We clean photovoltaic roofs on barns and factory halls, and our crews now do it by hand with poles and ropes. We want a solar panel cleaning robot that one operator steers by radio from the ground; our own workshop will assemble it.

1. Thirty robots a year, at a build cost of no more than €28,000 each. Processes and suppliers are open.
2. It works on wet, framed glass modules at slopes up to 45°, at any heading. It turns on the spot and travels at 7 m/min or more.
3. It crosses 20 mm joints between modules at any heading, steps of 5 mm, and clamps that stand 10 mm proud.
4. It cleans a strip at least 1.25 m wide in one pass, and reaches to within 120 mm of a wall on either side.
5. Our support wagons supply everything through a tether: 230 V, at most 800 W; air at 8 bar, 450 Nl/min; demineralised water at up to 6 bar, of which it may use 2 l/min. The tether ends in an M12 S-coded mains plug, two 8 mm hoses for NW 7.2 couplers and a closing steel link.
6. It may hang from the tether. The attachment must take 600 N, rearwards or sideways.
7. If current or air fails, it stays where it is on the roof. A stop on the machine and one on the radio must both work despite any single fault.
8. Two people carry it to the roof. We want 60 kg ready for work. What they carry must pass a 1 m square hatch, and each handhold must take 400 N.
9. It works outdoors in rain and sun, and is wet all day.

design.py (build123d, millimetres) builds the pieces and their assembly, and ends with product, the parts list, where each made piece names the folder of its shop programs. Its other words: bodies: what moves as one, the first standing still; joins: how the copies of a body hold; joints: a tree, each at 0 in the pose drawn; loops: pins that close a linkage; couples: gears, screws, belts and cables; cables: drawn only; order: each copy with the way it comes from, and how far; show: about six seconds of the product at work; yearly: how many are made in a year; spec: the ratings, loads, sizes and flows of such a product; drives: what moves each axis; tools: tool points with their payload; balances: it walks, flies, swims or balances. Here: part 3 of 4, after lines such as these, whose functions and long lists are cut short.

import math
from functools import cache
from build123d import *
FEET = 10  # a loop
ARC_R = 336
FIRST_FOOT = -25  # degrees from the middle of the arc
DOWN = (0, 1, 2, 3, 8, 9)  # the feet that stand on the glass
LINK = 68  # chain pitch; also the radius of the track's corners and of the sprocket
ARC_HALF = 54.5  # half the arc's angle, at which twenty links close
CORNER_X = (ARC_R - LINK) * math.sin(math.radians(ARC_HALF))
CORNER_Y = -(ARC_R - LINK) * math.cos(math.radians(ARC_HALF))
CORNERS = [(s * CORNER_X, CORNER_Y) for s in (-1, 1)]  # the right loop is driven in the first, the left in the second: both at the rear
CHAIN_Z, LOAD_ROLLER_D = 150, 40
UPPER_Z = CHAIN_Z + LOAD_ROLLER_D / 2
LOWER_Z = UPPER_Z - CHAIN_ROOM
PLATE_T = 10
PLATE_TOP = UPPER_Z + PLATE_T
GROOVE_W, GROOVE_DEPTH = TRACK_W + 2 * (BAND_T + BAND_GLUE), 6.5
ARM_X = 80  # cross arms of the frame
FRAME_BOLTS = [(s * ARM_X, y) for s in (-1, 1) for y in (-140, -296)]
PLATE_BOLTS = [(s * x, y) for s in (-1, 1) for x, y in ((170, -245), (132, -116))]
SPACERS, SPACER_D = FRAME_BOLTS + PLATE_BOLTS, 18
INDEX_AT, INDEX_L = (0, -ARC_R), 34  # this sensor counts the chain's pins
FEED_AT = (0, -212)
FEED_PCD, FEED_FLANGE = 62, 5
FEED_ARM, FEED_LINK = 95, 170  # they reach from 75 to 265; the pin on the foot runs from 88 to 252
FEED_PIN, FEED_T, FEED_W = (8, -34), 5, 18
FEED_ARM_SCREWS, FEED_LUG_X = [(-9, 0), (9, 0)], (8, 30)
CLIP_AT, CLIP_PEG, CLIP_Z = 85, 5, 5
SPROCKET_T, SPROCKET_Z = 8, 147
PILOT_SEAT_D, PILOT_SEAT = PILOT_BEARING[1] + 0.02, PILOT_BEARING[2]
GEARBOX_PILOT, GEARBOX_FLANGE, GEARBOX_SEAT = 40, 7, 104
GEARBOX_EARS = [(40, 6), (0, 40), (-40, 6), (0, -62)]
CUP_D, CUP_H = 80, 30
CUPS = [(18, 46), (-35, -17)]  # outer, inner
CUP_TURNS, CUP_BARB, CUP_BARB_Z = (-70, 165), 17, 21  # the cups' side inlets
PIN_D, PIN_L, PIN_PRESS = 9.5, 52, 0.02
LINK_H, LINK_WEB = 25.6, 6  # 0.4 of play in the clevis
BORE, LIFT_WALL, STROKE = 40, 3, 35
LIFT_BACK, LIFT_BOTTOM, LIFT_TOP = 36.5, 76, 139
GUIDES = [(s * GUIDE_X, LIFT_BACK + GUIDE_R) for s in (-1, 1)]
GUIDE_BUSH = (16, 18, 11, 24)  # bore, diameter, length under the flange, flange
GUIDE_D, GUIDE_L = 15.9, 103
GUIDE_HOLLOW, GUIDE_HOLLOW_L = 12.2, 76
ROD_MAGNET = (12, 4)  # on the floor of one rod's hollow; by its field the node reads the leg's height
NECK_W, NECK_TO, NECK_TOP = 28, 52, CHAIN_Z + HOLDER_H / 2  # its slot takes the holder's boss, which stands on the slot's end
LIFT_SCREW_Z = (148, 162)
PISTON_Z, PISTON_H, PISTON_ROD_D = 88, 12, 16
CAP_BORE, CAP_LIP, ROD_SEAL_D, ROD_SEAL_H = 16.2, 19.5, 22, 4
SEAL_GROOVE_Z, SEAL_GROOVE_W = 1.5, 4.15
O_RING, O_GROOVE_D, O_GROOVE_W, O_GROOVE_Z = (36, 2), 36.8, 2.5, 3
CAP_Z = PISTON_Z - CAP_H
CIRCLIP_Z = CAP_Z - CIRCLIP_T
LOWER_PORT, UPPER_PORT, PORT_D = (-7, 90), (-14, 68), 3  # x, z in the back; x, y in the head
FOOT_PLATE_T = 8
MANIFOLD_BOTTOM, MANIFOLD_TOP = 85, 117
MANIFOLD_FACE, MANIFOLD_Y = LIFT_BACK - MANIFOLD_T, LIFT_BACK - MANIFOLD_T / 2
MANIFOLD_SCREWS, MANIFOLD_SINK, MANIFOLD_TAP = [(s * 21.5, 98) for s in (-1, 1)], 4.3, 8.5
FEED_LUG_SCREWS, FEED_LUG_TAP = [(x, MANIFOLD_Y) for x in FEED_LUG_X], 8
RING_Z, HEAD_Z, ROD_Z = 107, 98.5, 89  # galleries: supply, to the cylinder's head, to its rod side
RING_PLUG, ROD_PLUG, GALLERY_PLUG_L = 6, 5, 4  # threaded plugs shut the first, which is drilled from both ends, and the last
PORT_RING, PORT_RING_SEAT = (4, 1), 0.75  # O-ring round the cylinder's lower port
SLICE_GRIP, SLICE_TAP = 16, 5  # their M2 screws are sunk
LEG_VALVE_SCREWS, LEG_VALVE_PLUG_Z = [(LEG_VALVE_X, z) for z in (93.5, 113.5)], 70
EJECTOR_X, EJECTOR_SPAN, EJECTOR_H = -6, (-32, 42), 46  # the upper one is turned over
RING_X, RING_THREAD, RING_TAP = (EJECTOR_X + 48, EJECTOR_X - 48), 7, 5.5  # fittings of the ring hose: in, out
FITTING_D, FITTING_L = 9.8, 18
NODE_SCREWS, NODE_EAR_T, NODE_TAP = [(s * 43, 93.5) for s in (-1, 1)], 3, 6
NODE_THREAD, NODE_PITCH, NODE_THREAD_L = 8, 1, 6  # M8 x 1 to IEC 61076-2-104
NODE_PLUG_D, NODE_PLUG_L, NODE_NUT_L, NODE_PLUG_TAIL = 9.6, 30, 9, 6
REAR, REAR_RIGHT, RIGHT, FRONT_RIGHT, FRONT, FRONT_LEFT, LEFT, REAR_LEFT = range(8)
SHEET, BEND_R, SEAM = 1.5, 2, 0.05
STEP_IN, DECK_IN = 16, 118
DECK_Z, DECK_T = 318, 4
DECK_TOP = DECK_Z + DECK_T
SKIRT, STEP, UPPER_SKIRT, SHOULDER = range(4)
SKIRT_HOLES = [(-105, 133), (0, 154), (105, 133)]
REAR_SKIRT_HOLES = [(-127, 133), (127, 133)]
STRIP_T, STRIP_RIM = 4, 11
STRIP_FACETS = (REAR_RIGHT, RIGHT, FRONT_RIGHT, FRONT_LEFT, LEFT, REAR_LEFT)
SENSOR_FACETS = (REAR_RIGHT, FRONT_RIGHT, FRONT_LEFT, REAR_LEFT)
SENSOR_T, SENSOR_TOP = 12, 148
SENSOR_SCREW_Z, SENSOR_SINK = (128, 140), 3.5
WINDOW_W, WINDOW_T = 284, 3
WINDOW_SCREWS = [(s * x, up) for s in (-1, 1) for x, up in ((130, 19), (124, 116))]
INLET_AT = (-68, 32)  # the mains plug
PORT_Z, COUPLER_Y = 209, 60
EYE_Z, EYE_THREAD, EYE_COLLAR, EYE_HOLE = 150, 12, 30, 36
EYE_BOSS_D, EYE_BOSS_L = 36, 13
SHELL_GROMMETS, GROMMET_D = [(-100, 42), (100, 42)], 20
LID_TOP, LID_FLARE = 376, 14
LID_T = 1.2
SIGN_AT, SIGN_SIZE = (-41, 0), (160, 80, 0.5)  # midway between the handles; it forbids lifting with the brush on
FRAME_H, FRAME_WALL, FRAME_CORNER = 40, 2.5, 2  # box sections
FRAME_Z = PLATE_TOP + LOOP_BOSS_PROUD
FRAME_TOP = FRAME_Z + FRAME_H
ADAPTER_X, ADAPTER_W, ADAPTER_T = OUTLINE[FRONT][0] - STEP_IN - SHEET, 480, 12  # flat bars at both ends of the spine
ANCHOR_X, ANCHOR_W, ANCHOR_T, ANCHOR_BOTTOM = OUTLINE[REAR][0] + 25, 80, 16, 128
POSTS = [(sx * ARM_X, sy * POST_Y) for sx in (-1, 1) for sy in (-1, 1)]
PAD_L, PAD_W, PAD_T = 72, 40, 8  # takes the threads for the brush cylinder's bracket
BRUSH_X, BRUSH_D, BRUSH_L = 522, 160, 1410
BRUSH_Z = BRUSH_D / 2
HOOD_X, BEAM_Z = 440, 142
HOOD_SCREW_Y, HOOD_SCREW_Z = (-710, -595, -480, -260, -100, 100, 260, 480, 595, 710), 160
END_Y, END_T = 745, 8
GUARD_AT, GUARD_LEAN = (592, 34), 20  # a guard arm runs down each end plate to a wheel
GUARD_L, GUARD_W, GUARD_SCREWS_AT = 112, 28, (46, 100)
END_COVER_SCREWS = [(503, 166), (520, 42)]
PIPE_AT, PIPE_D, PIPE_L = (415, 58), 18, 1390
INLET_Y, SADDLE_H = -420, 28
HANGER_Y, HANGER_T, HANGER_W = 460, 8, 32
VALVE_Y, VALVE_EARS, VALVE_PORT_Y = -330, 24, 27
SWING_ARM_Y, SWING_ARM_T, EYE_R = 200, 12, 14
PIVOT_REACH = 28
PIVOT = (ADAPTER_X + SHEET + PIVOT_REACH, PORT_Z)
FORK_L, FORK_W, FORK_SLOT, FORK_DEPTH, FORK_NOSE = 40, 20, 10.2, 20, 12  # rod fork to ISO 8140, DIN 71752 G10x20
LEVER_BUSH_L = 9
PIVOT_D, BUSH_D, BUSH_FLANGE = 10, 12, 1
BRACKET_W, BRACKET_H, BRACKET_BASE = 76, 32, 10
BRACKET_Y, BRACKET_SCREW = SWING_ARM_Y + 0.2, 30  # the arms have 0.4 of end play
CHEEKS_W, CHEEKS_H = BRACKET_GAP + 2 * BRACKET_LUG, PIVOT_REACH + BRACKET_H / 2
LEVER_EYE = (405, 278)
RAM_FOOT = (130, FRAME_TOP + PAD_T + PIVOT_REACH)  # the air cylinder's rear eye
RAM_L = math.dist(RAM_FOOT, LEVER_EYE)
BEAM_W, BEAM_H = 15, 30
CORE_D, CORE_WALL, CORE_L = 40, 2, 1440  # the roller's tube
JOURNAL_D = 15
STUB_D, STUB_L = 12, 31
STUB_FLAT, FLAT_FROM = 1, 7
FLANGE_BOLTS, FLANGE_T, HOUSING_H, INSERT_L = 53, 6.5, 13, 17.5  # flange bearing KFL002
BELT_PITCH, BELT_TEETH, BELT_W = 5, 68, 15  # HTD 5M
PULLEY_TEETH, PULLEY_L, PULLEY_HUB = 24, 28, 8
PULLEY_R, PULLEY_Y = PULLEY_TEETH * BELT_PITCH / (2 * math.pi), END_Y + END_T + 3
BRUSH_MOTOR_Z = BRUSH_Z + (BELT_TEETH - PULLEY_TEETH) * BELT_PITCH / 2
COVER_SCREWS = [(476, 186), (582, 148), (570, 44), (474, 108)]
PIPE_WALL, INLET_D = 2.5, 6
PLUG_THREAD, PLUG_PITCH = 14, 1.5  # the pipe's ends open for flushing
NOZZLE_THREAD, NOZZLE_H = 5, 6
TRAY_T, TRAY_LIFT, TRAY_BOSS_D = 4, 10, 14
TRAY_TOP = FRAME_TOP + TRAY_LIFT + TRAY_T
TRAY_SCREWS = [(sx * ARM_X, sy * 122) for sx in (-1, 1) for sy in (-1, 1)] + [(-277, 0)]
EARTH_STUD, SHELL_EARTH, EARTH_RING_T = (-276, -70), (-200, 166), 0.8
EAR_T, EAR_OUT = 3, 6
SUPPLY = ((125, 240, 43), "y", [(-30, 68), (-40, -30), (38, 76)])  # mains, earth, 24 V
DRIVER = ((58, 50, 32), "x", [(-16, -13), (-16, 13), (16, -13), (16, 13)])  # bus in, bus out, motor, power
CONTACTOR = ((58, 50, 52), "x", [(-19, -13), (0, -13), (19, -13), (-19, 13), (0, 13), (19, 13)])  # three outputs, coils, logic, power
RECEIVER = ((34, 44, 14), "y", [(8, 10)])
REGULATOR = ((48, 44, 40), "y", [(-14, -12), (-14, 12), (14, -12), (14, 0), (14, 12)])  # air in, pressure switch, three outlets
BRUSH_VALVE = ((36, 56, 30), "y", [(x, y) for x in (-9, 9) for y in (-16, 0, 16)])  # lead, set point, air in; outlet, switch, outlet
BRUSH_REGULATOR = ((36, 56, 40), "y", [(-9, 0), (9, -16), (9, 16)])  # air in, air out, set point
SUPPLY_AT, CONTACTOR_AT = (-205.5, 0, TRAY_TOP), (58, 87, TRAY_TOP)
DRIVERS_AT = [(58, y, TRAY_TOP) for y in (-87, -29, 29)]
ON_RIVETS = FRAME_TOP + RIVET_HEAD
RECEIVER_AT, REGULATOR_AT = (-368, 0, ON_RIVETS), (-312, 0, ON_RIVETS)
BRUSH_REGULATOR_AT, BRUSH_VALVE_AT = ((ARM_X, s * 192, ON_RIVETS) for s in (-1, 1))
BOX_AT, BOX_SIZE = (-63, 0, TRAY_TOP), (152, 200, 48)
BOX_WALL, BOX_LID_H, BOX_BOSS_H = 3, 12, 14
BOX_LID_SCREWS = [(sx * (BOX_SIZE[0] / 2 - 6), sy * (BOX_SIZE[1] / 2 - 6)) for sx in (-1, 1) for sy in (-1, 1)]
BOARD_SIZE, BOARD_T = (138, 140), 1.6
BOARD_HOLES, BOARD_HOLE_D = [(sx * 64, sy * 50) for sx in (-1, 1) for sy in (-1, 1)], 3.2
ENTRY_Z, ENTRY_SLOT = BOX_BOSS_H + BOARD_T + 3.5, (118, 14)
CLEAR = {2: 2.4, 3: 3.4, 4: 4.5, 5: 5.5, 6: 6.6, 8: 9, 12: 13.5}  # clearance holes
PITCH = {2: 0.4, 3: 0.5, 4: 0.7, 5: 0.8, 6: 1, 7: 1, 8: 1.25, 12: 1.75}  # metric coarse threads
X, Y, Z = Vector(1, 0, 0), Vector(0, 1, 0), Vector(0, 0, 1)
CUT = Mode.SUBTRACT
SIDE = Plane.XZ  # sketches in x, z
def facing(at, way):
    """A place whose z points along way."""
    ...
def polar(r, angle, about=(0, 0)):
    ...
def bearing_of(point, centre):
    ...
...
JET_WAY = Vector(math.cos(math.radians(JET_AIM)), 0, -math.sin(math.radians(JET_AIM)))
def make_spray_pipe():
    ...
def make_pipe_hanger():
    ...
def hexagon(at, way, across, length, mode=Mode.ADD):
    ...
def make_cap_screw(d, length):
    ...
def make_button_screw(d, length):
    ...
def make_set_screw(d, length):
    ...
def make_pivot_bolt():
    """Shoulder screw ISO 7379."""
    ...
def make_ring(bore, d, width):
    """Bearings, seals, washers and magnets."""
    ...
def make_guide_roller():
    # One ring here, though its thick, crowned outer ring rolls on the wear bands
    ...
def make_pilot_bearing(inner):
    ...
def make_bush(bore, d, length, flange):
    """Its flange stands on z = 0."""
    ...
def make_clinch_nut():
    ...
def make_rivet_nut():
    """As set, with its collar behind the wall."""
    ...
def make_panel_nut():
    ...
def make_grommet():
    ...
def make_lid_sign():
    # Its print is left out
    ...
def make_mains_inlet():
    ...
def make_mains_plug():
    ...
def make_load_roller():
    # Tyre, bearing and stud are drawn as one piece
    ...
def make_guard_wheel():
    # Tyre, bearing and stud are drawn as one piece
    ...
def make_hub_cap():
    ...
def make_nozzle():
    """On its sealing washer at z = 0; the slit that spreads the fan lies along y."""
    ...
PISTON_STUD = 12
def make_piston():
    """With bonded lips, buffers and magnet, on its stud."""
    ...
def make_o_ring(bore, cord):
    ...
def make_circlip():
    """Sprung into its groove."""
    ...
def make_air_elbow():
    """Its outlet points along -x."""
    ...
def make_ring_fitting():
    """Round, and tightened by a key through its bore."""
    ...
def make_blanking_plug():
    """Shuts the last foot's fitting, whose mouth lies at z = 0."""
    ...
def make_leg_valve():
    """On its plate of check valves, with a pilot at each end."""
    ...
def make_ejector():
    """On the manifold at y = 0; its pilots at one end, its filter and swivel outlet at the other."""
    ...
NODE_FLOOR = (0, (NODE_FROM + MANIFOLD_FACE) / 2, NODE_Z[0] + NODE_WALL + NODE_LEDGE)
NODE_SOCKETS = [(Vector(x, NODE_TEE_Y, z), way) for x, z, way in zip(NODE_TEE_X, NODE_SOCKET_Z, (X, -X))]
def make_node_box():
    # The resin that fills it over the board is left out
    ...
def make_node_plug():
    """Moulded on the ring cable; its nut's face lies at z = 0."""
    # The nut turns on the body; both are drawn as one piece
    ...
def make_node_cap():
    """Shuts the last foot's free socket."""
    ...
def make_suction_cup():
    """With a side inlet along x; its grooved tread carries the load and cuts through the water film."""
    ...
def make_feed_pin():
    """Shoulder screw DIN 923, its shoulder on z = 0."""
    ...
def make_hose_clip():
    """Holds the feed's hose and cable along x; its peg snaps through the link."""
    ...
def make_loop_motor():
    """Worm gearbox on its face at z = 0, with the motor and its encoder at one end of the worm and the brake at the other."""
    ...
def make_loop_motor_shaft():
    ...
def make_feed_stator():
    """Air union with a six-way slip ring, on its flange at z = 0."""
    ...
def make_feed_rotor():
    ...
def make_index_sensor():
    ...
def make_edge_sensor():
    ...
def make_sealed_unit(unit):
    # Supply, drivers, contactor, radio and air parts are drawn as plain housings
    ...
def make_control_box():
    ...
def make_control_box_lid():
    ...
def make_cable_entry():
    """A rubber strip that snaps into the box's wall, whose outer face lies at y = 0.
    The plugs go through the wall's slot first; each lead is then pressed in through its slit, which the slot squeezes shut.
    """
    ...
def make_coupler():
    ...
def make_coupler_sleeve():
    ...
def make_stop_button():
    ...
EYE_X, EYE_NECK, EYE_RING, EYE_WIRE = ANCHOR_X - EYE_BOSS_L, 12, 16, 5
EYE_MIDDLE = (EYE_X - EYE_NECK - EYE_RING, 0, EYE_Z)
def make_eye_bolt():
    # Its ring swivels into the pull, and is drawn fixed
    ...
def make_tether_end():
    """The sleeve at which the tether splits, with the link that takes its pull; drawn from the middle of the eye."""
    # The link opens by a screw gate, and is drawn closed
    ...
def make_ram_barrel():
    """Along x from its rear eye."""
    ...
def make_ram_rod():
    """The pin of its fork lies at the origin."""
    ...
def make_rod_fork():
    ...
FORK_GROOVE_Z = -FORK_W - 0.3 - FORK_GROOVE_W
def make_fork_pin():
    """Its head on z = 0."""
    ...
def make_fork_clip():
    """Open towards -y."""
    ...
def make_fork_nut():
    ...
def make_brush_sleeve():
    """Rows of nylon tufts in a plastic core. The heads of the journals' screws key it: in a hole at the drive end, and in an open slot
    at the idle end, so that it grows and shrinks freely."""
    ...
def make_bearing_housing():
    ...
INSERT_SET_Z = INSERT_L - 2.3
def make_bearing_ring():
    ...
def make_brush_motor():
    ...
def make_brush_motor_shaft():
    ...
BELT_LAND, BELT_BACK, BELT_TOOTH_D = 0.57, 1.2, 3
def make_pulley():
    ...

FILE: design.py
def make_belt():
    """Round a pulley at the origin and one along x."""
    span, r = BRUSH_MOTOR_Z - BRUSH_Z, PULLEY_R - BELT_LAND - 0.4
    runs = [(k * BELT_PITCH, s * r) for s in (-1, 1) for k in range(round(span / BELT_PITCH) + 1)]
    turns = [polar(r, first + k * 360 / PULLEY_TEETH, (x, 0)) for x, first in ((0, 90), (span, -90)) for k in range(1, PULLEY_TEETH // 2)]
    with BuildPart() as part:
        with BuildSketch():
            with Locations((span / 2, 0)):
                SlotCenterToCenter(span, 2 * (PULLEY_R + BELT_BACK))
                SlotCenterToCenter(span, 2 * (PULLEY_R - BELT_LAND), mode=CUT)
            with Locations(*runs, *turns):
                Circle(BELT_TOOTH_D / 2 - 0.1)
        extrude(amount=BELT_W / 2, both=True)
    return part.part


VALVE_OUT, VALVE_PORT_Z, VALVE_TOP = -18, -12, 140


def make_water_valve():
    """On its ears at x = 0, with the coil and its plug upright."""
    with BuildPart() as part:
        block((2 * VALVE_OUT + 2, 0), 34, (-20, 20))
        fillet(part.edges().filter_by(Axis.Y).group_by(Axis.X)[0], 8)
        block((-EAR_T, 0), 2 * VALVE_EARS + 12, 14)
        boss([(VALVE_OUT, 0, 20)], 27, 48)
        boss([(VALVE_OUT, 0, 68)], 19, 12)
        boss([(VALVE_OUT, -VALVE_PORT_Y, VALVE_PORT_Z)], 14, 2 * VALVE_PORT_Y, Y)
        holes([(0, s * VALVE_EARS, 0) for s in (-1, 1)], CLEAR[4], EAR_T, -X)
    return part.part


def make_valve_plug():
    with BuildPart() as part:
        turned([(0, 80), (7, 80), (7, 94), (5.5, 96), (5.5, VALVE_TOP, 2), (0, VALVE_TOP)])
    return part.part


def make_inlet_saddle():
    # Its two shells, their screws and the gasket round the inlet are drawn as one ring
    with BuildPart() as part:
        boss([(0, -22, 0)], PIPE_D + 8, 44, Y)
        boss([(0, 0, 0)], 14, SADDLE_H)
        holes([(0, -22, 0)], PIPE_D, 44, Y)
        holes([(0, 0, 0)], INLET_D, SADDLE_H)
    return part.part


SEAL_RING_T, PLUG_GRIP = 1.5, 10.5


def make_pipe_plug():
    """DIN 908, on its sealing ring."""
    with BuildPart() as part:
        boss([(0, 0)], 18, SEAL_RING_T)
        boss([(0, 0, SEAL_RING_T)], 19, 3)
        boss([(0, 0)], PLUG_THREAD, PLUG_GRIP, -Z)
        hexagon((0, 0, SEAL_RING_T + 3), -Z, 6, 7, CUT)
    return part.part


# ---- Where the chain lies; distances run along the track from the middle of its arc
ARC_RUN, CORNER_RUN = ARC_R * math.radians(ARC_HALF), LINK * math.radians(CORNER_TURN)
LAP = 2 * (ARC_RUN + CORNER_RUN + CORNER_X)
LINK_RUN = 2 * ARC_R * math.asin(LINK / 2 / ARC_R)


def wrapped(value, period=360):
    return (value + period / 2) % period - period / 2


def track_point(run, out=0):
    run = wrapped(run, LAP)
    side, run = math.copysign(1, run), abs(run)
    if run < ARC_RUN:
        x, y = polar(ARC_R + out, math.degrees(run / ARC_R) - 90)
    elif run < ARC_RUN + CORNER_RUN:
        x, y = polar(LINK + out, ARC_HALF + math.degrees((run - ARC_RUN) / LINK) - 90, CORNERS[1])
    else:
        x, y = LAP / 2 - run, CORNER_Y + LINK + out
    return side * x, y


def zero_of(f, low, high):
    for _ in range(24):
        middle = (low + high) / 2
        low, high = (middle, high) if f(middle) < 0 else (low, middle)
    return middle


@cache
def chain(travel):
    """Run, point and heading of each pin once the chain has moved on; it closes by using the groove's play."""
    first = ARC_R * math.radians(FIRST_FOOT) + travel - LINK_RUN / 2

    def laid(out):
        pins = [(first, track_point(first, out))]
        while len(pins) < 2 * FEET:
            run, point = pins[-1]
            run = zero_of(lambda s: math.dist(track_point(s, out), point) - LINK, run, run + 1.2 * LINK)
            pins.append((run, track_point(run, out)))
        return pins

    pins = laid(zero_of(lambda out: math.dist(laid(out)[-1][1], track_point(first, out)) - LINK, -0.2, 0.2))
    return [(run, a, math.degrees(math.atan2(b[1] - a[1], b[0] - a[0]))) for (run, a), (_, b) in zip(pins, pins[1:] + pins[:1])]


def sprocket_angle(travel, corner):
    """That of the pin which sits deepest in the sprocket."""
    apex = math.copysign(ARC_RUN + CORNER_RUN / 2, corner[0])
    _, point, _ = min(chain(travel), key=lambda pin: abs(wrapped(pin[0] - apex, LAP)))
    return bearing_of(point, corner)


def link_place(k, travel=0):
    _, point, heading = chain(travel)[k]
    return Location((*polar(LINK / 2, heading, point), 0), (0, 0, heading + 180))

def feed_pose(travel):
    """The heading of the feed's arm, the place of its end, and the heading of the link from there to the first foot."""
    pin = where(link_place(0, travel), (*FEED_PIN, 0))[:2]
    reach = math.dist(pin, FEED_AT)
    arm = bearing_of(pin, FEED_AT) + math.degrees(math.acos((FEED_ARM ** 2 + reach ** 2 - FEED_LINK ** 2) / (2 * FEED_ARM * reach)))
    elbow = polar(FEED_ARM, arm, FEED_AT)
    return arm, elbow, bearing_of(pin, elbow)


def where(place, point):
    return tuple((place * Pos(point)).position)


def way_of(place, way=Z):
    return tuple((place * Pos(way)).position - place.position)


LOOPS = [Location(), Rot(0, 0, 180)]  # right, left
FOOT_PLACES = [loop * link_place(2 * k) for loop in LOOPS for k in range(FEET)]
LINK_PLACES = [loop * link_place(2 * k + 1) for loop in LOOPS for k in range(FEET)]
RAISED = [0 if k in DOWN else STROKE for _ in LOOPS for k in range(FEET)]
PAD_PLACES = [foot * Pos(0, 0, z) for foot, z in zip(FOOT_PLACES, RAISED)]
DRIVE_PLACES = [loop * Location((*corner, 0), (0, 0, sprocket_angle(0, corner))) for loop, corner in zip(LOOPS, CORNERS)]
MOTOR_PLACES = [loop * Pos(*corner, PLATE_TOP) for loop, corner in zip(LOOPS, CORNERS)]
BAND_PLACES = [loop * Location((0, 0, z), (0, turn, 0)) for loop, turn in zip(LOOPS, (180, 0))
               for z in (LOWER_Z - GROOVE_DEPTH / 2, UPPER_Z + GROOVE_DEPTH / 2)]
ELBOW_PLACES = [Pos(*UPPER_PORT, LIFT_TOP), Plane(HEAD_MOUTH, x_dir=-Y, z_dir=-X).location]  # on a foot: cylinder's head, manifold
EJECTOR_PLACES = [Location((EJECTOR_X, MANIFOLD_FACE, RING_Z), (0, turn, 0)) for turn in (0, 180)]  # lower, upper
RING_ENDS = [(x, MANIFOLD_FACE - FITTING_L, RING_Z) for x in RING_X]
SOCKET_PLACES = [[foot * facing(*socket) for foot in FOOT_PLACES[first:first + FEET] for socket in NODE_SOCKETS] for first in (0, FEET)]
PLUG_TAILS = [socket + way * NODE_PLUG_L for socket, way in NODE_SOCKETS]
FEED_PLACES = [loop * Pos(*FEED_AT, LOWER_Z) for loop in LOOPS]
ROTOR_PLACES = [place * Rot(0, 0, feed_pose(0)[0]) for place in FEED_PLACES]
FEED_ARM_PLACES = [place * Pos(0, 0, MANIFOLD_BOTTOM - FEED_T - LOWER_Z) for place in ROTOR_PLACES]
FEED_LINK_PLACES = [loop * Location((*feed_pose(0)[1], MANIFOLD_BOTTOM), (0, 0, feed_pose(0)[2])) for loop in LOOPS]
FEED_LUG_PLACES = [foot * Pos(0, 0, MANIFOLD_BOTTOM - FEED_T) for foot in FOOT_PLACES[::FEET]]
FEED_PIN_PLACES = [place * Pos(x, 0, 0) for place in FEED_LINK_PLACES for x in (0, FEED_LINK)]
INDEX_PLACES = [loop * Pos(*INDEX_AT, UPPER_Z + GROOVE_DEPTH + 0.3) for loop in LOOPS]
SENSOR_PLACES = [FACETS[k] * Pos(0, SHEET + STRIP_T, 0) for k in SENSOR_FACETS]
REAR_SHOULDER, FRONT_SHOULDER = (FACETS[k] * SHELL_FLATS[SHOULDER].location for k in (REAR, FRONT))
INLET_PLACE = REAR_SHOULDER * Pos(*INLET_AT, 0)
EARTH_PLACES = [Pos(*EARTH_STUD, TRAY_TOP), facing((*SHELL_EARTH, DECK_Z), -Z)]
PORT_PLACES = [FACETS[REAR] * facing((x, STEP_IN, z), -Y) for x, z in PORTS]
GROMMET_PLACES = [FRONT_SHOULDER * Pos(*p, 0) for p in SHELL_GROMMETS] + [HOOD_PLACE * HOOD_FLATS[1].location * Pos(*HOOD_HOLES[1][1][0], 0)]
BRACKET_PLACES = [Plane((ADAPTER_X + SHEET, s * BRACKET_Y, PORT_Z), x_dir=s * Z, z_dir=X).location
                  for s in (-1, 1)] + [Pos(RAM_FOOT[0], 0, FRAME_TOP + PAD_T)]
RIVETS = SPINE_RIVETS + ears(BRUSH_VALVE, BRUSH_VALVE_AT) + ears(BRUSH_REGULATOR, BRUSH_REGULATOR_AT)
RAM_PLACE = Location((RAM_FOOT[0], 0, RAM_FOOT[1]), (0, -bearing_of(LEVER_EYE, RAM_FOOT), 0))
ROD_PLACE = RAM_PLACE * Pos(RAM_L, 0, 0)
FORK_PIN_PLACE = ROD_PLACE * SIDE.offset(FORK_W / 2).location
ROLLER_PLACE = Plane((BRUSH_X, 0, BRUSH_Z), x_dir=Z, z_dir=Y).location
JOURNAL_PLACES = [ROLLER_PLACE * Rot(turn, 0, 0) * Pos(0, 0, CORE_L / 2) for turn in (180, 0)]
BEARING_PLACES = [Plane((BRUSH_X, s * END_Y, BRUSH_Z), x_dir=s * X, z_dir=-s * Y).location for s in (-1, 1)]
BRUSH_MOTOR_PLACE = Plane((BRUSH_X, END_Y, BRUSH_MOTOR_Z), x_dir=Z, z_dir=Y).location
PULLEY_PLACES = [Plane((BRUSH_X, PULLEY_Y, z), x_dir=Z, z_dir=Y).location for z in (BRUSH_Z, BRUSH_MOTOR_Z)]
PIPE_PLACE, VALVE_PLACE = Pos(PIPE_AT[0], 0, PIPE_AT[1]), Pos(HOOD_X, VALVE_Y, HOOD_SCREW_Z)


def upright(y, thickness):
    """Stands a flat brush plate up, its middle at y."""
    return SIDE.offset(-y - thickness / 2).location


def seats(parents, points, way):
    return [parent * facing(p, way) for parent in parents for p in points]


HERE = [Location()]
# Both guard arms lie on the -y face of their end plate, with the wheel under the hood
GUARD_FACES = (-HOOD_HALF, END_Y)
GUARD_PLACES = [upright(y - END_T / 2, END_T) * Location((*GUARD_AT, 0), (0, 0, 90 + GUARD_LEAN)) for y in GUARD_FACES]
WHEEL_PLACES = seats(GUARD_PLACES[:1], [(0, 0, 0)], -Z) + seats(GUARD_PLACES[1:], [(0, 0, END_T)], Z)
NOZZLE_PLACES = [PIPE_PLACE * Plane(Vector(0, y, 0) + JET_WAY * PIPE_D / 2, x_dir=Y.cross(JET_WAY), z_dir=JET_WAY).location for y in JET_Y]
CAP, BUTTON, SET = "ISO4762", "ISO7380", "ISO4026"
# Screws, all stainless: standard, thread, length and seats
SCREWS = {
    "Cylinder screw": (CAP, 6, 25, seats(FOOT_PLACES, [(0, NECK_TO, z) for z in LIFT_SCREW_Z], Y)),
    "Manifold screw": (CAP, 4, 12, seats(FOOT_PLACES, at_y(MANIFOLD_SCREWS, MANIFOLD_FACE + MANIFOLD_SINK), -Y)),
    "Leg valve screw": (CAP, 2, 20, seats(FOOT_PLACES, at_y(LEG_VALVE_SCREWS, LIFT_BACK + SLICE_GRIP), Y)),
    "Ejector screw": (CAP, 2, 20, seats(FOOT_PLACES, at_y(EJECTOR_SCREWS, MANIFOLD_FACE - SLICE_GRIP), -Y)),
    "Node screw": (CAP, 3, 8, seats(FOOT_PLACES, at_y(NODE_SCREWS, MANIFOLD_FACE - NODE_EAR_T), -Y)),
    "Foot plate screw": (BUTTON, 8, 20, seats(PAD_PLACES, at_z(ROD_SCREWS, CUP_H), -Z)),
    "Feed arm screw": (BUTTON, 4, 12, [place for arm, lug in zip(FEED_ARM_PLACES, FEED_LUG_PLACES)
                                       for place in seats([arm], FEED_ARM_SCREWS, -Z) + seats([lug], FEED_LUG_SCREWS, -Z)]),
    "Sprocket screw": (CAP, 5, 16, seats(DRIVE_PLACES, at_z(HUB_SCREWS, SPROCKET_Z + SPROCKET_T), Z)),
    "Gearbox screw": (CAP, 5, 16, seats(MOTOR_PLACES, at_z(GEARBOX_EARS, GEARBOX_FLANGE), Z)),
    "Feed screw": (CAP, 5, 12, seats(LOOPS, at_z(FEED_SCREWS, LOWER_Z + FEED_FLANGE), Z)),
    "Plate bolt": (CAP, 6, 60, seats(LOOPS, at_z(PLATE_BOLTS, PLATE_TOP), Z)),
    "Frame bolt": (CAP, 6, 70, seats(LOOPS, at_z(FRAME_BOLTS, LOWER_Z - PLATE_T), -Z)),
    "Air unit screw": (BUTTON, 4, 12, seats(HERE, at_z(RIVETS, ON_RIVETS + EAR_T), Z)),
    "Tray screw": (CAP, 5, 10, seats(HERE, at_z(TRAY_SCREWS, TRAY_TOP), Z)),
    "Unit screw": (BUTTON, 4, 8, seats(HERE, at_z(TRAY_TAPS, TRAY_TOP + EAR_T), Z)),
    "Earth screw": (BUTTON, 4, 6, seats(EARTH_PLACES, [(0, 0, 2 * EARTH_RING_T)], Z)),
    "Board screw": (CAP, 3, 8, seats([Pos(BOX_AT)], at_z(BOARD_HOLES, BOX_BOSS_H + BOARD_T), Z)),
    "Box lid screw": (BUTTON, 4, 20, seats([Pos(BOX_AT)], at_z(BOX_LID_SCREWS, BOX_SIZE[2] + BOX_LID_H), Z)),
    "Skirt screw": (BUTTON, 5, 8, seats([FACETS[k] for k in STRIP_FACETS], at_y(SKIRT_HOLES, 0),
                                        -Y) + seats([FACETS[REAR]], at_y(REAR_SKIRT_HOLES, 0), -Y)),
    "Sensor screw": (BUTTON, 4, 12, seats(SENSOR_PLACES, [(0, SENSOR_T - SENSOR_SINK, z) for z in SENSOR_SCREW_Z], Y)),
    "Window screw": (BUTTON, 4, 8, seats([REAR_SHOULDER], at_z(WINDOW_SCREWS, WINDOW_T), Z)),
    "Handle screw": (BUTTON, 8, 16, seats(HERE, at_z(HANDLE_FEET, DECK_Z), -Z)),
    "Deck screw": (BUTTON, 6, 16, seats(HERE, at_z(POSTS, DECK_TOP), Z)),
    "Lid screw": (BUTTON, 4, 6, seats(HERE, at_z(LID_HOLES, DECK_TOP + LID_T), Z)),
    "Bracket screw": (CAP, 6, 25, seats(BRACKET_PLACES[:2], at_z(BRACKET_SCREWS, BRACKET_BASE), Z)),
    "Ram screw": (CAP, 6, 16, seats(BRACKET_PLACES[2:], at_z(BRACKET_SCREWS, BRACKET_BASE), Z)),
    "Arm screw": (CAP, 6, 30, seats([Pos(BEAM_W, 0, 0)], BEAM_CROSS_HOLES, X)),
    "Hanger screw": (CAP, 5, 40, seats(HERE, BEAM_HANGER_HOLES, Z)),
    "Pipe set screw": (SET, 4, 6, seats([PIPE_PLACE], [(-PIPE_D / 2 - 6, s * HANGER_Y, 0) for s in (-1, 1)], -X)),
    "End plate screw": (BUTTON, 6, 20, [place for s in (-1, 1) for place in seats(HERE, at_y(BEAM_END_HOLES, s * HOOD_HALF), s * Y)]),
    "Bearing screw": (BUTTON, 6, 14, seats(BEARING_PLACES, at_z(bolt_circle(FLANGE_BOLTS, 2), FLANGE_T), Z)),
    "Bearing set screw": (SET, 4, 4, seats(BEARING_PLACES, [(0, -JOURNAL_D / 2 - 4, INSERT_SET_Z)], -Y)),
    "Journal screw": (CAP, 5, 12, seats(JOURNAL_PLACES, [(CORE_D / 2, 0, JOURNAL_SCREW_Z)], X)),
    "Brush motor screw": (BUTTON, 5, 16, seats(HERE, at_y(BRUSH_MOTOR_SCREWS, HOOD_HALF), Y)),
    "Pulley set screw": (SET, 5, 6, [place * facing(way * (STUB_D / 2 - flat + 6) + Z * PULLEY_HUB / 2, way) for place in PULLEY_PLACES
                                     for way, flat in ((X, STUB_FLAT), (Y, 0))]),
    "Cover screw": (BUTTON, 4, 12, seats(HERE, at_y(COVER_SCREWS, HOOD_HALF + 4), Y)),
    "Hood screw": (BUTTON, 4, 8, seats(HERE, [(HOOD_X, y, HOOD_SCREW_Z) for y in HOOD_SCREW_Y], -X)
                   + [HOOD_PLACE * HOOD_FLATS[flat].location * Pos(*p, 0) for flat, spots, _ in HOOD_HOLES[2:] for p in spots]),
    "Guard screw": (BUTTON, 5, 16, seats(GUARD_PLACES, [(along, 0, END_T) for along in GUARD_SCREWS_AT], Z)),
    "End cover screw": (BUTTON, 4, 8, seats(HERE, at_y(END_COVER_SCREWS, -HOOD_HALF - SHEET), -Y)),
    "Valve screw": (BUTTON, 4, 12, seats([VALVE_PLACE], [(-EAR_T, s * VALVE_EARS, 0) for s in (-1, 1)], -X)),
}
PIVOT_BOLTS = seats(BRACKET_PLACES, [(0, -CHEEKS_W / 2, PIVOT_REACH)], -Y)
BUSHES = [facing((PIVOT[0], s * (SWING_ARM_Y + SWING_ARM_T / 2), PIVOT[1]), s * Y) for s in (-1, 1)]
GUIDE_BUSHES = [foot * facing((*p, z), way) for foot in FOOT_PLACES for z, way in ((LIFT_BOTTOM, -Z), (LIFT_TOP, Z)) for p in GUIDES]


def placed(part, places):
    return [part.moved(place) for place in places]


def screws(name):
    standard, d, length, places = SCREWS[name]
    return placed({CAP: make_cap_screw, BUTTON: make_button_screw, SET: make_set_screw}[standard](d, length), places)


if __name__ == "__main__":
    assembly = Compound(children=[
        Pos(0, 0, FRAME_Z + FRAME_H / 2) * make_spine(),  # Spine-1
        *placed(make_cross_arm(), [loop * Pos(s * ARM_X, 0, FRAME_Z + FRAME_H / 2) for loop in LOOPS for s in (-1, 1)]),  # Cross arm
        Pos(ADAPTER_X, 0, FRAME_Z) * make_adapter(),  # Adapter-1
        Pos(ANCHOR_X, 0, EYE_Z) * make_tether_anchor(),  # Tether anchor-1
        *placed(make_deck_post(), [Pos(*p, FRAME_TOP) for p in POSTS]),  # Deck post
        *placed(make_tray_boss(), [Pos(*p, FRAME_TOP) for p in TRAY_SCREWS]),  # Tray boss
        Pos(RAM_FOOT[0], 0, FRAME_TOP) * make_cylinder_pad(),  # Cylinder pad-1
        *placed(make_rivet_nut(), [Pos(*p, FRAME_TOP) for p in RIVETS]),  # Rivet nut
        *placed(make_loop_boss(), seats(LOOPS, at_z(FRAME_BOLTS, PLATE_TOP), -Z)),  # Loop boss
        LOOPS[0] * Pos(0, 0, LOWER_Z) * make_right_lower_track_plate(),  # Right lower track plate-1
        LOOPS[1] * Pos(0, 0, LOWER_Z) * make_left_lower_track_plate(),  # Left lower track plate-1
        LOOPS[0] * Pos(0, 0, UPPER_Z) * make_right_upper_track_plate(),  # Right upper track plate-1
        LOOPS[1] * Pos(0, 0, UPPER_Z) * make_left_upper_track_plate(),  # Left upper track plate-1
        *placed(make_outer_wear_band(), BAND_PLACES),  # Outer wear band
        *placed(make_inner_wear_band(), BAND_PLACES),  # Inner wear band
        *placed(make_plate_spacer(), seats(LOOPS, at_z(SPACERS, LOWER_Z), Z)),  # Plate spacer
        *placed(make_loop_motor(), MOTOR_PLACES),  # Loop motor
        *placed(make_loop_motor_shaft(), DRIVE_PLACES),  # Loop motor shaft
        *placed(make_sprocket(), [place * Pos(0, 0, SPROCKET_Z) for place in DRIVE_PLACES]),  # Sprocket
        *placed(make_sprocket_hub(), [place * Pos(0, 0, SPROCKET_Z) for place in DRIVE_PLACES]),  # Sprocket hub
        *placed(make_pilot_bearing(True), seats(DRIVE_PLACES, [(0, 0, LOWER_Z - PILOT_SEAT)], Z)),  # Pilot bearing inner ring
        *placed(make_pilot_bearing(False), seats(DRIVE_PLACES, [(0, 0, LOWER_Z - PILOT_SEAT)], Z)),  # Pilot bearing outer ring
        *placed(make_feed_stator(), FEED_PLACES),  # Rotary feed stator
        *placed(make_feed_rotor(), ROTOR_PLACES),  # Rotary feed rotor
        *placed(make_index_sensor(), INDEX_PLACES),  # Index sensor
        *placed(make_feed_arm(), FEED_ARM_PLACES),  # Feed arm
        *placed(make_feed_link(), FEED_LINK_PLACES),  # Feed link
        *placed(make_feed_lug(), FEED_LUG_PLACES),  # Feed lug
        *placed(make_feed_pin(), FEED_PIN_PLACES),  # Feed pin
        *placed(make_hose_clip(), [place * Pos(CLIP_AT, 0, FEED_T) for place in FEED_LINK_PLACES]),  # Hose clip
        *placed(make_foot_holder(), [foot * Pos(0, 0, CHAIN_Z) for foot in FOOT_PLACES]),  # Foot holder
        *placed(make_chain_link(), [link * Pos(0, 0, CHAIN_Z - LINK_H / 2) for link in LINK_PLACES]),  # Chain link
        *placed(make_chain_pin(), seats(FOOT_PLACES, at_z(HOLDER_PINS, CHAIN_Z), Z)),  # Chain pin
        *placed(make_guide_roller(), seats(FOOT_PLACES, at_z(HOLDER_PINS, CHAIN_Z - PIN_L / 2), Z)),  # Lower guide bearing
        *placed(make_guide_roller(), seats(FOOT_PLACES, at_z(HOLDER_PINS, CHAIN_Z + PIN_L / 2), -Z)),  # Upper guide bearing
        *placed(make_load_roller(), seats([foot * Pos(0, 0, CHAIN_Z) for foot in FOOT_PLACES], HOLDER_STUDS, Y)),  # Load roller
        *placed(make_lift_cylinder(), FOOT_PLACES),  # Lift cylinder
        *placed(make_cylinder_cap(), seats(FOOT_PLACES, [(*LIFT_AXIS, CAP_Z)], Z)),  # Cylinder cap
        *placed(make_o_ring(*O_RING), seats(FOOT_PLACES, [(*LIFT_AXIS, CAP_Z + O_GROOVE_Z + O_GROOVE_W / 2)], Z)),  # Cap O-ring
        *placed(make_ring(PISTON_ROD_D, ROD_SEAL_D, ROD_SEAL_H), seats(FOOT_PLACES, [(*LIFT_AXIS, CAP_Z + SEAL_GROOVE_Z)], Z)),  # Rod seal
        *placed(make_circlip(), [foot * Pos(*LIFT_AXIS, CIRCLIP_Z) for foot in FOOT_PLACES]),  # Cap circlip
        *placed(make_air_elbow(), [foot * place for foot in FOOT_PLACES for place in ELBOW_PLACES]),  # Air elbow
        *placed(make_bush(*GUIDE_BUSH), GUIDE_BUSHES),  # Guide bush
        *placed(make_piston(), seats(PAD_PLACES, [(*LIFT_AXIS, PISTON_Z)], Z)),  # Piston
        *placed(make_piston_rod(), [pad * Pos(*LIFT_AXIS, YOKE_Z) for pad in PAD_PLACES]),  # Piston rod
        *placed(make_guide_rod(), seats(PAD_PLACES, at_z(GUIDES, YOKE_Z), Z)),  # Guide rod
        *placed(make_ring(0, *ROD_MAGNET), seats(PAD_PLACES, [(*GUIDES[1], YOKE_Z + GUIDE_L - GUIDE_HOLLOW_L)], Z)),  # Rod magnet
        *placed(make_foot_manifold(), FOOT_PLACES),  # Foot manifold
        *placed(make_set_screw(RING_PLUG, GALLERY_PLUG_L), [foot * facing(mouth, -way) for foot in FOOT_PLACES for mouth, way, *_ in GALLERIES[:2]]),  # Supply gallery plug
        *placed(make_set_screw(ROD_PLUG, GALLERY_PLUG_L), seats(FOOT_PLACES, [ROD_MOUTH], -X)),  # Rod gallery plug
        *placed(make_o_ring(*PORT_RING), seats(FOOT_PLACES, at_y([LOWER_PORT], LIFT_BACK - PORT_RING_SEAT / 2), Y)),  # Port O-ring
        *placed(make_ring_fitting(), seats(FOOT_PLACES, at_y(RING_PORTS, MANIFOLD_FACE), -Y)),  # Ring fitting
        *placed(make_blanking_plug(), seats(FOOT_PLACES[FEET - 1::FEET], RING_ENDS[1:], -Y)),  # Blanking plug
        *placed(make_leg_valve(), FOOT_PLACES),  # Leg valve
        *placed(make_ejector(), [foot * place for foot in FOOT_PLACES for place in EJECTOR_PLACES]),  # Ejector
        *placed(make_node_box(), FOOT_PLACES),  # Node box
        *placed(make_node_board(), [foot * Pos(NODE_FLOOR) for foot in FOOT_PLACES]),  # Node board
        *placed(make_node_plug(), [place for ring in SOCKET_PLACES for place in ring[:-1]]),  # Node plug
        *placed(make_node_cap(), [ring[-1] for ring in SOCKET_PLACES]),  # Node cap
        *placed(make_foot_plate(), [pad * Pos(0, 0, CUP_H) for pad in PAD_PLACES]),  # Foot plate
        *placed(make_suction_cup(), [pad * Location((*p, 0), (0, 0, turn)) for pad in PAD_PLACES for p, turn in zip(CUPS, CUP_TURNS)]),  # Suction cup
        FACETS[REAR] * make_rear_panel(),  # Rear panel-1
        FACETS[FRONT] * make_front_panel(),  # Front panel-1
        *placed(make_side_panel(), [FACETS[RIGHT], FACETS[LEFT]]),  # Side panel
        FACETS[REAR_RIGHT] * make_rear_right_panel(),  # Rear right panel-1
        FACETS[REAR_LEFT] * make_rear_left_panel(),  # Rear left panel-1
        FACETS[FRONT_RIGHT] * make_front_right_panel(),  # Front right panel-1
        FACETS[FRONT_LEFT] * make_front_left_panel(),  # Front left panel-1
        Pos(0, 0, DECK_Z) * make_deck(),  # Deck-1
        Location() * make_lid(),  # Lid-1
        Pos(*SIGN_AT, LID_TOP) * make_lid_sign(),  # Lid sign-1
        *placed(make_handle(), HANDLE_PLACES),  # Handle
        *placed(make_skirt_strip(), [FACETS[k] * upright(SHEET + STRIP_T / 2, STRIP_T) for k in STRIP_FACETS]),  # Skirt strip
        FACETS[REAR] * upright(SHEET + STRIP_T / 2, STRIP_T) * make_rear_strip(),  # Rear strip-1
        *placed(make_edge_sensor(), SENSOR_PLACES),  # Edge sensor
        REAR_SHOULDER * make_window(),  # Window-1
        *placed(make_clinch_nut(), seats([REAR_SHOULDER], at_z(WINDOW_SCREWS, -SHEET), -Z)),  # Clinch nut
        INLET_PLACE * make_mains_inlet(),  # Mains inlet-1
        INLET_PLACE * make_mains_plug(),  # Mains plug-1
        *placed(make_coupler(), PORT_PLACES[:2]),  # Coupler
        *placed(make_coupler_sleeve(), PORT_PLACES[:2]),  # Coupler sleeve
        PORT_PLACES[2] * make_stop_button(),  # Stop button-1
        *placed(make_panel_nut(), seats(PORT_PLACES + [INLET_PLACE], [(0, 0, -SHEET)], -Z)),  # Panel nut
        *placed(make_grommet(), GROMMET_PLACES),  # Grommet
        facing((ANCHOR_X, 0, EYE_Z), -X) * make_eye_boss(),  # Eye boss-1
        Plane((EYE_X, 0, EYE_Z), x_dir=Z, z_dir=-X).location * make_eye_bolt(),  # Eye bolt-1
        Pos(EYE_MIDDLE) * make_tether_end(),  # Tether end-1
        Pos(0, 0, TRAY_TOP - TRAY_T) * make_tray(),  # Tray-1
        *placed(make_ring(4.3, 8, EARTH_RING_T), EARTH_PLACES),  # Toothed washer
        *placed(make_ring(4.3, 9, EARTH_RING_T), seats(EARTH_PLACES, [(0, 0, EARTH_RING_T)], Z)),  # Earth terminal
        Pos(SUPPLY_AT) * make_sealed_unit(SUPPLY),  # Power supply-1
        Pos(CONTACTOR_AT) * make_sealed_unit(CONTACTOR),  # Contactor-1
        *placed(make_sealed_unit(DRIVER), [Pos(at) for at in DRIVERS_AT]),  # Motor driver
        Pos(RECEIVER_AT) * make_sealed_unit(RECEIVER),  # Radio receiver-1

        Pos(REGULATOR_AT) * make_sealed_unit(REGULATOR),  # Air regulator-1
        Pos(BRUSH_VALVE_AT) * make_sealed_unit(BRUSH_VALVE),  # Brush valve-1
        Pos(BRUSH_REGULATOR_AT) * make_sealed_unit(BRUSH_REGULATOR),  # Brush regulator-1
        Pos(BOX_AT) * make_control_box(),  # Control box-1
        Pos(BOX_AT) * Pos(0, 0, BOX_SIZE[2]) * make_control_box_lid(),  # Control box lid-1
        *placed(make_cable_entry(), [Pos(BOX_AT) * Location((0, s * BOX_SIZE[1] / 2, ENTRY_Z), (90 - 90 * s, 0, 0)) for s in (1, -1)]),  # Cable entry
        Pos(BOX_AT) * Pos(0, 0, BOX_BOSS_H) * make_controller_board(),  # Controller board-1
        *placed(make_pivot_bracket(), BRACKET_PLACES),  # Pivot bracket
        *placed(make_pivot_bolt(), PIVOT_BOLTS),  # Pivot bolt
        *placed(make_bush(PIVOT_D + 0.04, BUSH_D, SWING_ARM_T, 18), BUSHES),  # Pivot bush
        facing((LEVER_EYE[0], -LEVER_BUSH_L / 2, LEVER_EYE[1]), Y) * make_ring(PIVOT_D + 0.04, BUSH_D, LEVER_BUSH_L),  # Lever bush-1
        RAM_PLACE * make_ram_barrel(),  # Brush cylinder-1
        ROD_PLACE * make_ram_rod(),  # Brush cylinder rod-1
        ROD_PLACE * make_rod_fork(),  # Rod fork-1
        ROD_PLACE * facing((-FORK_L, 0, 0), -X) * make_fork_nut(),  # Fork nut-1
        FORK_PIN_PLACE * make_fork_pin(),  # Fork pin-1
        FORK_PIN_PLACE * Pos(0, 0, FORK_GROOVE_Z) * make_fork_clip(),  # Fork clip-1
        *placed(make_swing_arm(), [upright(s * SWING_ARM_Y, SWING_ARM_T) for s in (-1, 1)]),  # Swing arm
        upright(0, SWING_ARM_T) * make_lift_lever(),  # Lift lever-1
        Location() * make_brush_beam(),  # Brush beam-1
        HOOD_PLACE * make_hood(),  # Hood-1
        upright(-END_Y - END_T / 2, END_T) * make_idle_end_plate(),  # Idle end plate-1
        upright(END_Y + END_T / 2, END_T) * make_drive_end_plate(),  # Drive end plate-1
        upright(HOOD_HALF, 0) * make_belt_cover(),  # Belt cover-1
        *placed(make_guard_arm(), GUARD_PLACES),  # Guard arm
        *placed(make_guard_wheel(), WHEEL_PLACES),  # Guard wheel
        upright(-HOOD_HALF - SHEET / 2, SHEET) * make_end_cover(),  # End cover-1
        facing((BRUSH_X, -HOOD_HALF - SHEET, BRUSH_Z), -Y) * make_hub_cap(),  # Hub cap-1
        ROLLER_PLACE * make_roller_tube(),  # Roller tube-1
        ROLLER_PLACE * make_brush_sleeve(),  # Roller brush-1
        JOURNAL_PLACES[0] * make_idle_journal(),  # Idle journal-1
        JOURNAL_PLACES[1] * make_drive_journal(),  # Drive journal-1
        *placed(make_bearing_housing(), BEARING_PLACES),  # Roller bearing housing
        *placed(make_bearing_ring(), BEARING_PLACES),  # Roller bearing ring
        BRUSH_MOTOR_PLACE * make_brush_motor(),  # Brush motor-1
        BRUSH_MOTOR_PLACE * make_brush_motor_shaft(),  # Brush motor shaft-1
        *placed(make_pulley(), PULLEY_PLACES),  # Pulley
        PULLEY_PLACES[0] * Pos(0, 0, (PULLEY_HUB + PULLEY_L) / 2) * make_belt(),  # Belt-1
        PIPE_PLACE * make_spray_pipe(),  # Spray pipe-1
        *placed(make_nozzle(), NOZZLE_PLACES),  # Nozzle
        *placed(make_pipe_hanger(), [upright(s * HANGER_Y, HANGER_T) for s in (-1, 1)]),  # Pipe hanger
        *placed(make_pipe_plug(), [PIPE_PLACE * facing((0, s * PIPE_L / 2, 0), s * Y) for s in (-1, 1)]),  # Pipe plug
        PIPE_PLACE * Pos(0, INLET_Y, 0) * make_inlet_saddle(),  # Inlet saddle-1
        VALVE_PLACE * make_water_valve(),  # Water valve-1
        VALVE_PLACE * Pos(VALVE_OUT, 0, 0) * make_valve_plug(),  # Water valve plug-1
        *screws("Cylinder screw"),  # Cylinder screw
        *screws("Foot plate screw"),  # Foot plate screw
        *screws("Sprocket screw"),  # Sprocket screw
        *screws("Manifold screw"),  # Manifold screw
        *screws("Leg valve screw"),  # Leg valve screw
        *screws("Ejector screw"),  # Ejector screw
        *screws("Node screw"),  # Node screw
        *screws("Feed arm screw"),  # Feed arm screw
        *screws("Gearbox screw"),  # Gearbox screw
        *screws("Feed screw"),  # Feed screw
        *screws("Plate bolt"),  # Plate bolt
        *screws("Frame bolt"),  # Frame bolt
        *screws("Air unit screw"),  # Air unit screw
        *screws("Tray screw"),  # Tray screw
        *screws("Unit screw"),  # Unit screw
        *screws("Earth screw"),  # Earth screw
        *screws("Board screw"),  # Board screw
        *screws("Box lid screw"),  # Box lid screw
        *screws("Skirt screw"),  # Skirt screw
        *screws("Sensor screw"),  # Sensor screw
        *screws("Window screw"),  # Window screw
        *screws("Handle screw"),  # Handle screw
        *screws("Deck screw"),  # Deck screw
        *screws("Lid screw"),  # Lid screw
        *screws("Bracket screw"),  # Bracket screw
        *screws("Ram screw"),  # Ram screw
        *screws("Arm screw"),  # Arm screw
        *screws("Hanger screw"),  # Hanger screw
        *screws("Pipe set screw"),  # Pipe set screw
        *screws("End plate screw"),  # End plate screw
        *screws("Bearing screw"),  # Bearing screw
        *screws("Bearing set screw"),  # Bearing set screw
        *screws("Journal screw"),  # Journal screw
        *screws("Brush motor screw"),  # Brush motor screw
        *screws("Pulley set screw"),  # Pulley set screw
        *screws("Cover screw"),  # Cover screw
        *screws("Hood screw"),  # Hood screw
        *screws("Guard screw"),  # Guard screw
        *screws("End cover screw"),  # End cover screw
        *screws("Valve screw"),  # Valve screw
    ])


# ---- The product
def copies(name, first, count=1):
    return [f"{name}-{first + k + 1}" for k in range(count)]


def share(name, k, count=1):
    """The copies that belong to foot, loop or side k."""
    return copies(name, k * count, count)


def all_screws(*names):
    return [copy for name in names for copy in copies(name, 0, len(SCREWS[name][3]))]


def firsts(*names):
    return [f"{name}-1" for name in names]


def made(name, material, finish):
    return {name: {"folder": name.lower().replace(" ", "_"), "material": material, "finish": finish}}


def bought(name, material, finish, grams, threads=()):
    entry = {"bought": name, "material": material, "finish": finish, "grams": grams}
    return entry | {"threads": list(threads)} if threads else entry


def thread(d, start, way, length, male=False, pitch=None):
    return {"male": male, "d": d, "pitch": pitch or PITCH[d], "from": tuple(Vector(start)), "to": tuple(Vector(start) + way * length)}


AL, SHEET_AL, BENT_AL, STAINLESS, ACETAL = "aluminium 6061-T6", "aluminium 5052-H32", "aluminium 6063-T6", "stainless steel 304", "acetal (POM)"
SPRING_STEEL = "stainless spring steel 301"
PANELS = {"Rear panel-1": REAR, "Rear right panel-1": REAR_RIGHT, "Side panel-1": RIGHT, "Front right panel-1": FRONT_RIGHT,
          "Front panel-1": FRONT, "Front left panel-1": FRONT_LEFT, "Side panel-2": LEFT, "Rear left panel-1": REAR_LEFT}
MADE = [
    (["Spine", "Cross arm", "Adapter", "Tether anchor", "Deck post", "Tray boss", "Cylinder pad", "Plate spacer", "Sprocket hub",
      "Foot holder", "Pivot bracket", "Swing arm", "Lift lever", "Brush beam", "Roller tube", "Pipe hanger", "Eye boss", "Feed arm", "Feed lug",
      "Lift cylinder", "Piston rod", "Guide rod", "Loop boss", "Foot manifold", "Spray pipe"], AL, "aluminium"),
    (["Right lower track plate", "Left lower track plate", "Right upper track plate", "Left upper track plate", "Sprocket"], AL,
     "dark grey anodised"),
    (["Outer wear band", "Inner wear band"], SPRING_STEEL, "stainless steel"),
    (["Idle end plate", "Drive end plate", "Guard arm"], AL, "black anodised"),
    (["End cover"], SHEET_AL, "black anodised"),
    ([*dict.fromkeys(name[:-2] for name in PANELS), "Deck", "Hood"], SHEET_AL, "polished aluminium"),
    (["Skirt strip", "Rear strip", "Tray"], SHEET_AL, "aluminium"),
    (["Foot plate"], AL, "#1d6f9a anodised"),
    (["Lid"], SHEET_AL, "black paint"),
    (["Handle"], BENT_AL, "aluminium"),
    (["Idle journal", "Drive journal", "Chain pin"], STAINLESS, "stainless steel"),
    (["Chain link", "Cylinder cap", "Feed link"], ACETAL, "black plastic"),
    (["Window"], "acrylic", "black plastic"),
    (["Belt cover"], "PA12", "black plastic"),
    (["Controller board", "Node board"], "FR4", "green"),
]
# 0.38 N m x 150 at 45 % gives 25 N m; the worm is not trusted to lock itself, and the brake holds 75 N m
LOOP_MOTOR = ("worm gear motor 24 V 120 W, brushless, 150:1, 20 rpm, 24 N m, with spring-applied brake 0.5 N m "
              "and multi-turn absolute encoder, IP65")
BRUSH_MOTOR = "planetary gear motor 56 mm, 24 V 150 W, 14:1, 200 rpm, 5 N m, brushless, IP65"
RAM = "round air cylinder 32 x 40 with throttle elbows and magnetic switch, 415 N pull at 6 bar"
FEED = "rotary air union G1/4 with six-way slip ring 24 V 5 A"
FLANGE_BEARING = "self-aligning oval flange bearing KFL002, bore 15, stainless insert"
COUPLER = "bulkhead quick coupler NW 7.2 with 8 mm hose port"
WATER_VALVE = "water solenoid valve 2/2 with strainer and flow regulator 1.5 l/min, 24 V 6 W, with M12 plug"
LEG_VALVE = ("sub-base solenoid valve 2 x 3/2, normally closed, 10 x 86, with double pilot check plate and silencers, 150 Nl/min, "
             "24 V 0.35 W, IP65")
EJECTOR = ("sub-base vacuum ejector 10 x 74 x 46, -85 kPa, 12 Nl/min, with latching supply valve, blow-off valve, vacuum check valve, "
           "filter and vacuum sensor, 24 V 0.8 W, IP65")
ROLLER = "sealed track roller LR607, 7 x 22 x 6, stainless, 900 N static"
BOX = "polycarbonate enclosure IP66 with vent membrane"
# Screws that turn or shake, have a short grip, or bear on plastic, are locked
LOCKED = ("Frame bolt", "Cylinder screw", "Foot plate screw", "Sprocket screw", "Gearbox screw", "Bearing screw",
          "Manifold screw", "Leg valve screw", "Ejector screw", "Node screw", "Feed arm screw", "Guard screw", "End cover screw",
          "Bearing set screw", "Journal screw", "Brush motor screw", "Pulley set screw", "Pipe set screw", "Unit screw", "Air unit screw",
          "Tray screw", "Sensor screw", "Window screw", "Cover screw", "Hood screw", "Skirt screw", "Lid screw")
TETHER = "tether end with link and stainless swivel eye bolt M12 x 29 with nylon patch, 750 kg in any direction"
NODE_NUT = thread(NODE_THREAD, (0, 0, 0), Z, NODE_THREAD_L, pitch=NODE_PITCH)
pieces = {key: entry for names, *rest in MADE for name in names for key, entry in made(name, *rest).items()} | {
    "Loop motor": bought(LOOP_MOTOR, "aluminium", "black paint", 2150),
    "Loop motor shaft": bought(LOOP_MOTOR, "stainless steel", "stainless steel", 175),
    "Pilot bearing inner ring": {"bought": "BEARING 6805-2RS", "material": "stainless steel"},
    "Pilot bearing outer ring": {"bought": "BEARING 6805-2RS", "material": "stainless steel"},
    "Rotary feed stator": bought(FEED, "aluminium", "aluminium", 330),
    "Rotary feed rotor": bought(FEED, "aluminium", "aluminium", 150, [thread(4, (*p, MANIFOLD_BOTTOM - LOWER_Z), Z, 8) for p in FEED_ARM_SCREWS]),
    "Feed pin": bought("flat head shoulder screw DIN 923 M5, shoulder 7, stainless, with nylon patch", "stainless steel", "stainless steel", 4.5,
                       [thread(5, (0, 0, 0), -Z, 7, True)]),
    "Hose clip": bought("push-in double hose clip 6 and 4 mm, nylon", "nylon", "black plastic", 1.5),
    "Index sensor": bought("inductive sensor M8 x 1, 24 V PNP, with lock nut", "stainless steel", "stainless steel", 12,
                           [thread(8, (0, 0, 0), Z, PLATE_T - GROOVE_DEPTH - 0.3, True, 1)]),
    "Lower guide bearing": bought(ROLLER, "stainless steel", "stainless steel", 13),
    "Upper guide bearing": bought(ROLLER, "stainless steel", "stainless steel", 13),
    "Load roller": bought("acetal-tyred ball-bearing stud roller 40 x 15, 500 N, stainless stud M6 with nylon patch", "acetal",
                          "white plastic", 35, [thread(6, (0, 0, 0), -Z, 8, True)]),
    "Piston": bought("complete air cylinder piston, bore 40, with bonded NBR lips, buffers, magnet and sealed M8 stud", "rubber NBR",
                     "black rubber", 36, [thread(8, (0, 0, 0), -Z, PISTON_STUD, True)]),
    "Rod seal": bought("pneumatic rod seal with wiper 16 x 22 x 4, NBR", "rubber NBR", "black rubber", 0.8),
    "Cap O-ring": {"bought": "ORING {}x{}".format(*O_RING), "material": "rubber NBR"},
    "Cap circlip": bought("bore circlip DIN 472 40 x 1.75, groove 42.5 x 1.85, stainless", SPRING_STEEL, "stainless steel", 5),
    "Air elbow": bought("miniature swivel elbow M5 for 4 mm tube, push-in, 10 bar", "PBT", "black plastic", 3.5,
                        [thread(5, (0, 0, 0), -Z, 3.5, True)]),
    "Guide bush": bought("flanged plain bush 16 x 18 x 12, flange 24, plastic", "acetal", "dark grey plastic", 1.2),
    "Rod magnet": {"bought": "MAGNET {}x{}".format(*ROD_MAGNET)},
    **{name: bought(f"sealing plug M{d} x {GALLERY_PLUG_L} with pre-coated thread, 10 bar, stainless", "stainless steel", "stainless steel", grams,
                    [thread(d, (0, 0, 0), -Z, GALLERY_PLUG_L, True)])
       for name, d, grams in (("Supply gallery plug", RING_PLUG, 0.7), ("Rod gallery plug", ROD_PLUG, 0.5))},
    "Port O-ring": {"bought": "ORING {}x{}".format(*PORT_RING), "material": "rubber NBR"},
    "Ring fitting": bought("miniature push-in fitting M7 for 6 mm tube, round, with sealing ring, 10 bar", "brass", "nickel", 5,
                           [thread(RING_THREAD, (0, 0, 0), -Z, 4, True)]),
    "Blanking plug": bought("blanking plug for 6 mm push-in fittings", "PBT", "black plastic", 1),
    "Leg valve": bought(LEG_VALVE, "aluminium", "dark grey anodised", 75),
    "Ejector": bought(EJECTOR, "PBT", "dark grey plastic", 46),
    "Node box": bought("potting box 68 x 35 x 11 with ears and two M8 sockets, filled with polyurethane resin, IP67", "ABS", "black plastic", 26,
                       [thread(NODE_THREAD, *socket, NODE_THREAD_L, True, NODE_PITCH) for socket in NODE_SOCKETS]),
    "Node plug": bought("straight moulded cable plug M8 x 1, 5-way, 30 V 3 A, knurled nut, with cord grip, IP67", "nylon", "black plastic", 4,
                        [NODE_NUT]),
    "Node cap": bought("knurled sealing cap M8 x 1 for a free socket, IP67", "nylon", "black plastic", 0.5, [NODE_NUT]),
    "Suction cup": bought("bell-shaped vacuum suction cup 80 mm with 6 mm lip stroke and tread for wet surfaces, polyurethane, swivel side "
                          "inlet, stud M8 with nylon patch, 350 N at -80 kPa", "polyurethane", "#1c6fd0 plastic", 56,
                          [thread(8, (0, 0, CUP_H), Z, FOOT_PLATE_T, True)]),
    "Guard wheel": bought("ball-bearing stud wheel 50 x 14, polyurethane tyre, stainless stud M6 with nylon patch", "polyurethane",
                          "black rubber", 52, [thread(6, (0, 0, 0), -Z, END_T, True)]),
    "Hub cap": bought("snap-in hole plug 16, head 30, nylon", "nylon", "light grey plastic", 2),
    "Nozzle": bought("flat-fan nozzle M5, 110 degrees, 0.11 l/min at 2 bar, stainless, with thread sealant", "stainless steel",
                     "stainless steel", 2, [thread(NOZZLE_THREAD, (0, 0, 0), -Z, 4, True)]),
    "Edge sensor": bought("ultrasonic distance sensor 24 V PNP, IP67", "PBT", "light grey plastic", 28),
    "Clinch nut": {"bought": "CLINCH M4", "material": "stainless steel"},
    "Rivet nut": bought("blind rivet nut M4, flat head, sheet 0.5-3, stainless", "stainless steel", "stainless steel", 1.4,
                        [thread(4, (0, 0, -4.2), -Z, 4.5)]) | {"set": True},
    "Mains inlet": bought("panel plug M12 S-coded, 2 + PE, 250 V 12 A, M16 x 1.5 mount, IP67", "stainless steel", "stainless steel", 22,
                          [thread(16, (0, 0, 0), -Z, 9, True, 1.5), thread(12, (0, 0, 5), Z, 9, True, 1)]),
    "Mains plug": bought("cable socket M12 S-coded, 2 + PE, 250 V 12 A, with cord grip, IP67", "nylon", "black plastic", 18,
                         [thread(12, (0, 0, 5), Z, 9, pitch=1)]),
    "Coupler": bought(COUPLER, "stainless steel", "stainless steel", 85, [thread(16, (0, 0, 0), -Z, 10, True, 1.5)]),
    "Coupler sleeve": bought(COUPLER, "acetal", "#1c5fd0 plastic", 9),
    "Stop button": bought("latching stop button 16 mm, two break contacts, 24 V 3 A, IP67", "PBT", "dark grey plastic", 25,
                          [thread(16, (0, 0, 0), -Z, 10, True, 1.5)]),
    "Panel nut": bought("panel nut M16 x 1.5", "stainless steel", "stainless steel", 3.5, [thread(16, (0, 0, 0), Z, 4, pitch=1.5)]),
    "Grommet": bought("rubber grommet 14 x 20", "rubber EPDM", "black rubber", 3),
    "Lid sign": bought("self-adhesive outdoor sign 160 x 80 x 0.5, printed: Do not lift with the brush on", "PC", "#f2c200 plastic", 8),
    "Eye bolt": bought(TETHER, "stainless steel", "stainless steel", 150, [thread(EYE_THREAD, (0, 0, 0), -Z, EYE_BOSS_L + ANCHOR_T, True)]),
    "Tether end": bought(TETHER, "stainless steel", "stainless steel", 150),
    "Earth terminal": bought("ring terminal M4, 1.5 mm2", "copper", "tin", 0.4),
    "Toothed washer": bought("toothed lock washer DIN 6798 A 4.3, stainless", "stainless steel", "stainless steel", 0.2),
    "Power supply": bought("sealed power supply 230 V to 24 V 600 W, with mains fuse, IP67", "aluminium", "aluminium", 2400),
    "Contactor": bought("two sealed DC contactors 24 V 40 A in series, with mirror contacts, in a fuse box: three switched outputs 15 A, "
                        "one unswitched 5 A", "PBT", "dark grey plastic", 290),
    "Motor driver": bought("potted servo drive 24 V 10 A, 20 A peak, RS-485, with encoder and Hall inputs and brake output", "aluminium",
                           "black paint", 170),
    "Radio receiver": bought("radio receiver 2.4 GHz, 24 V, RS-485, with two stop relays, IP67", "PBT", "dark grey plastic", 35),
    "Air regulator": bought("filter regulator 6 bar with inlet check valve, pressure switch and three outlets", "aluminium", "aluminium", 210),
    "Brush valve": bought("pneumatic solenoid valve 5/3, closed centre, from 0 bar, 24 V 3 W", "aluminium", "aluminium", 120),
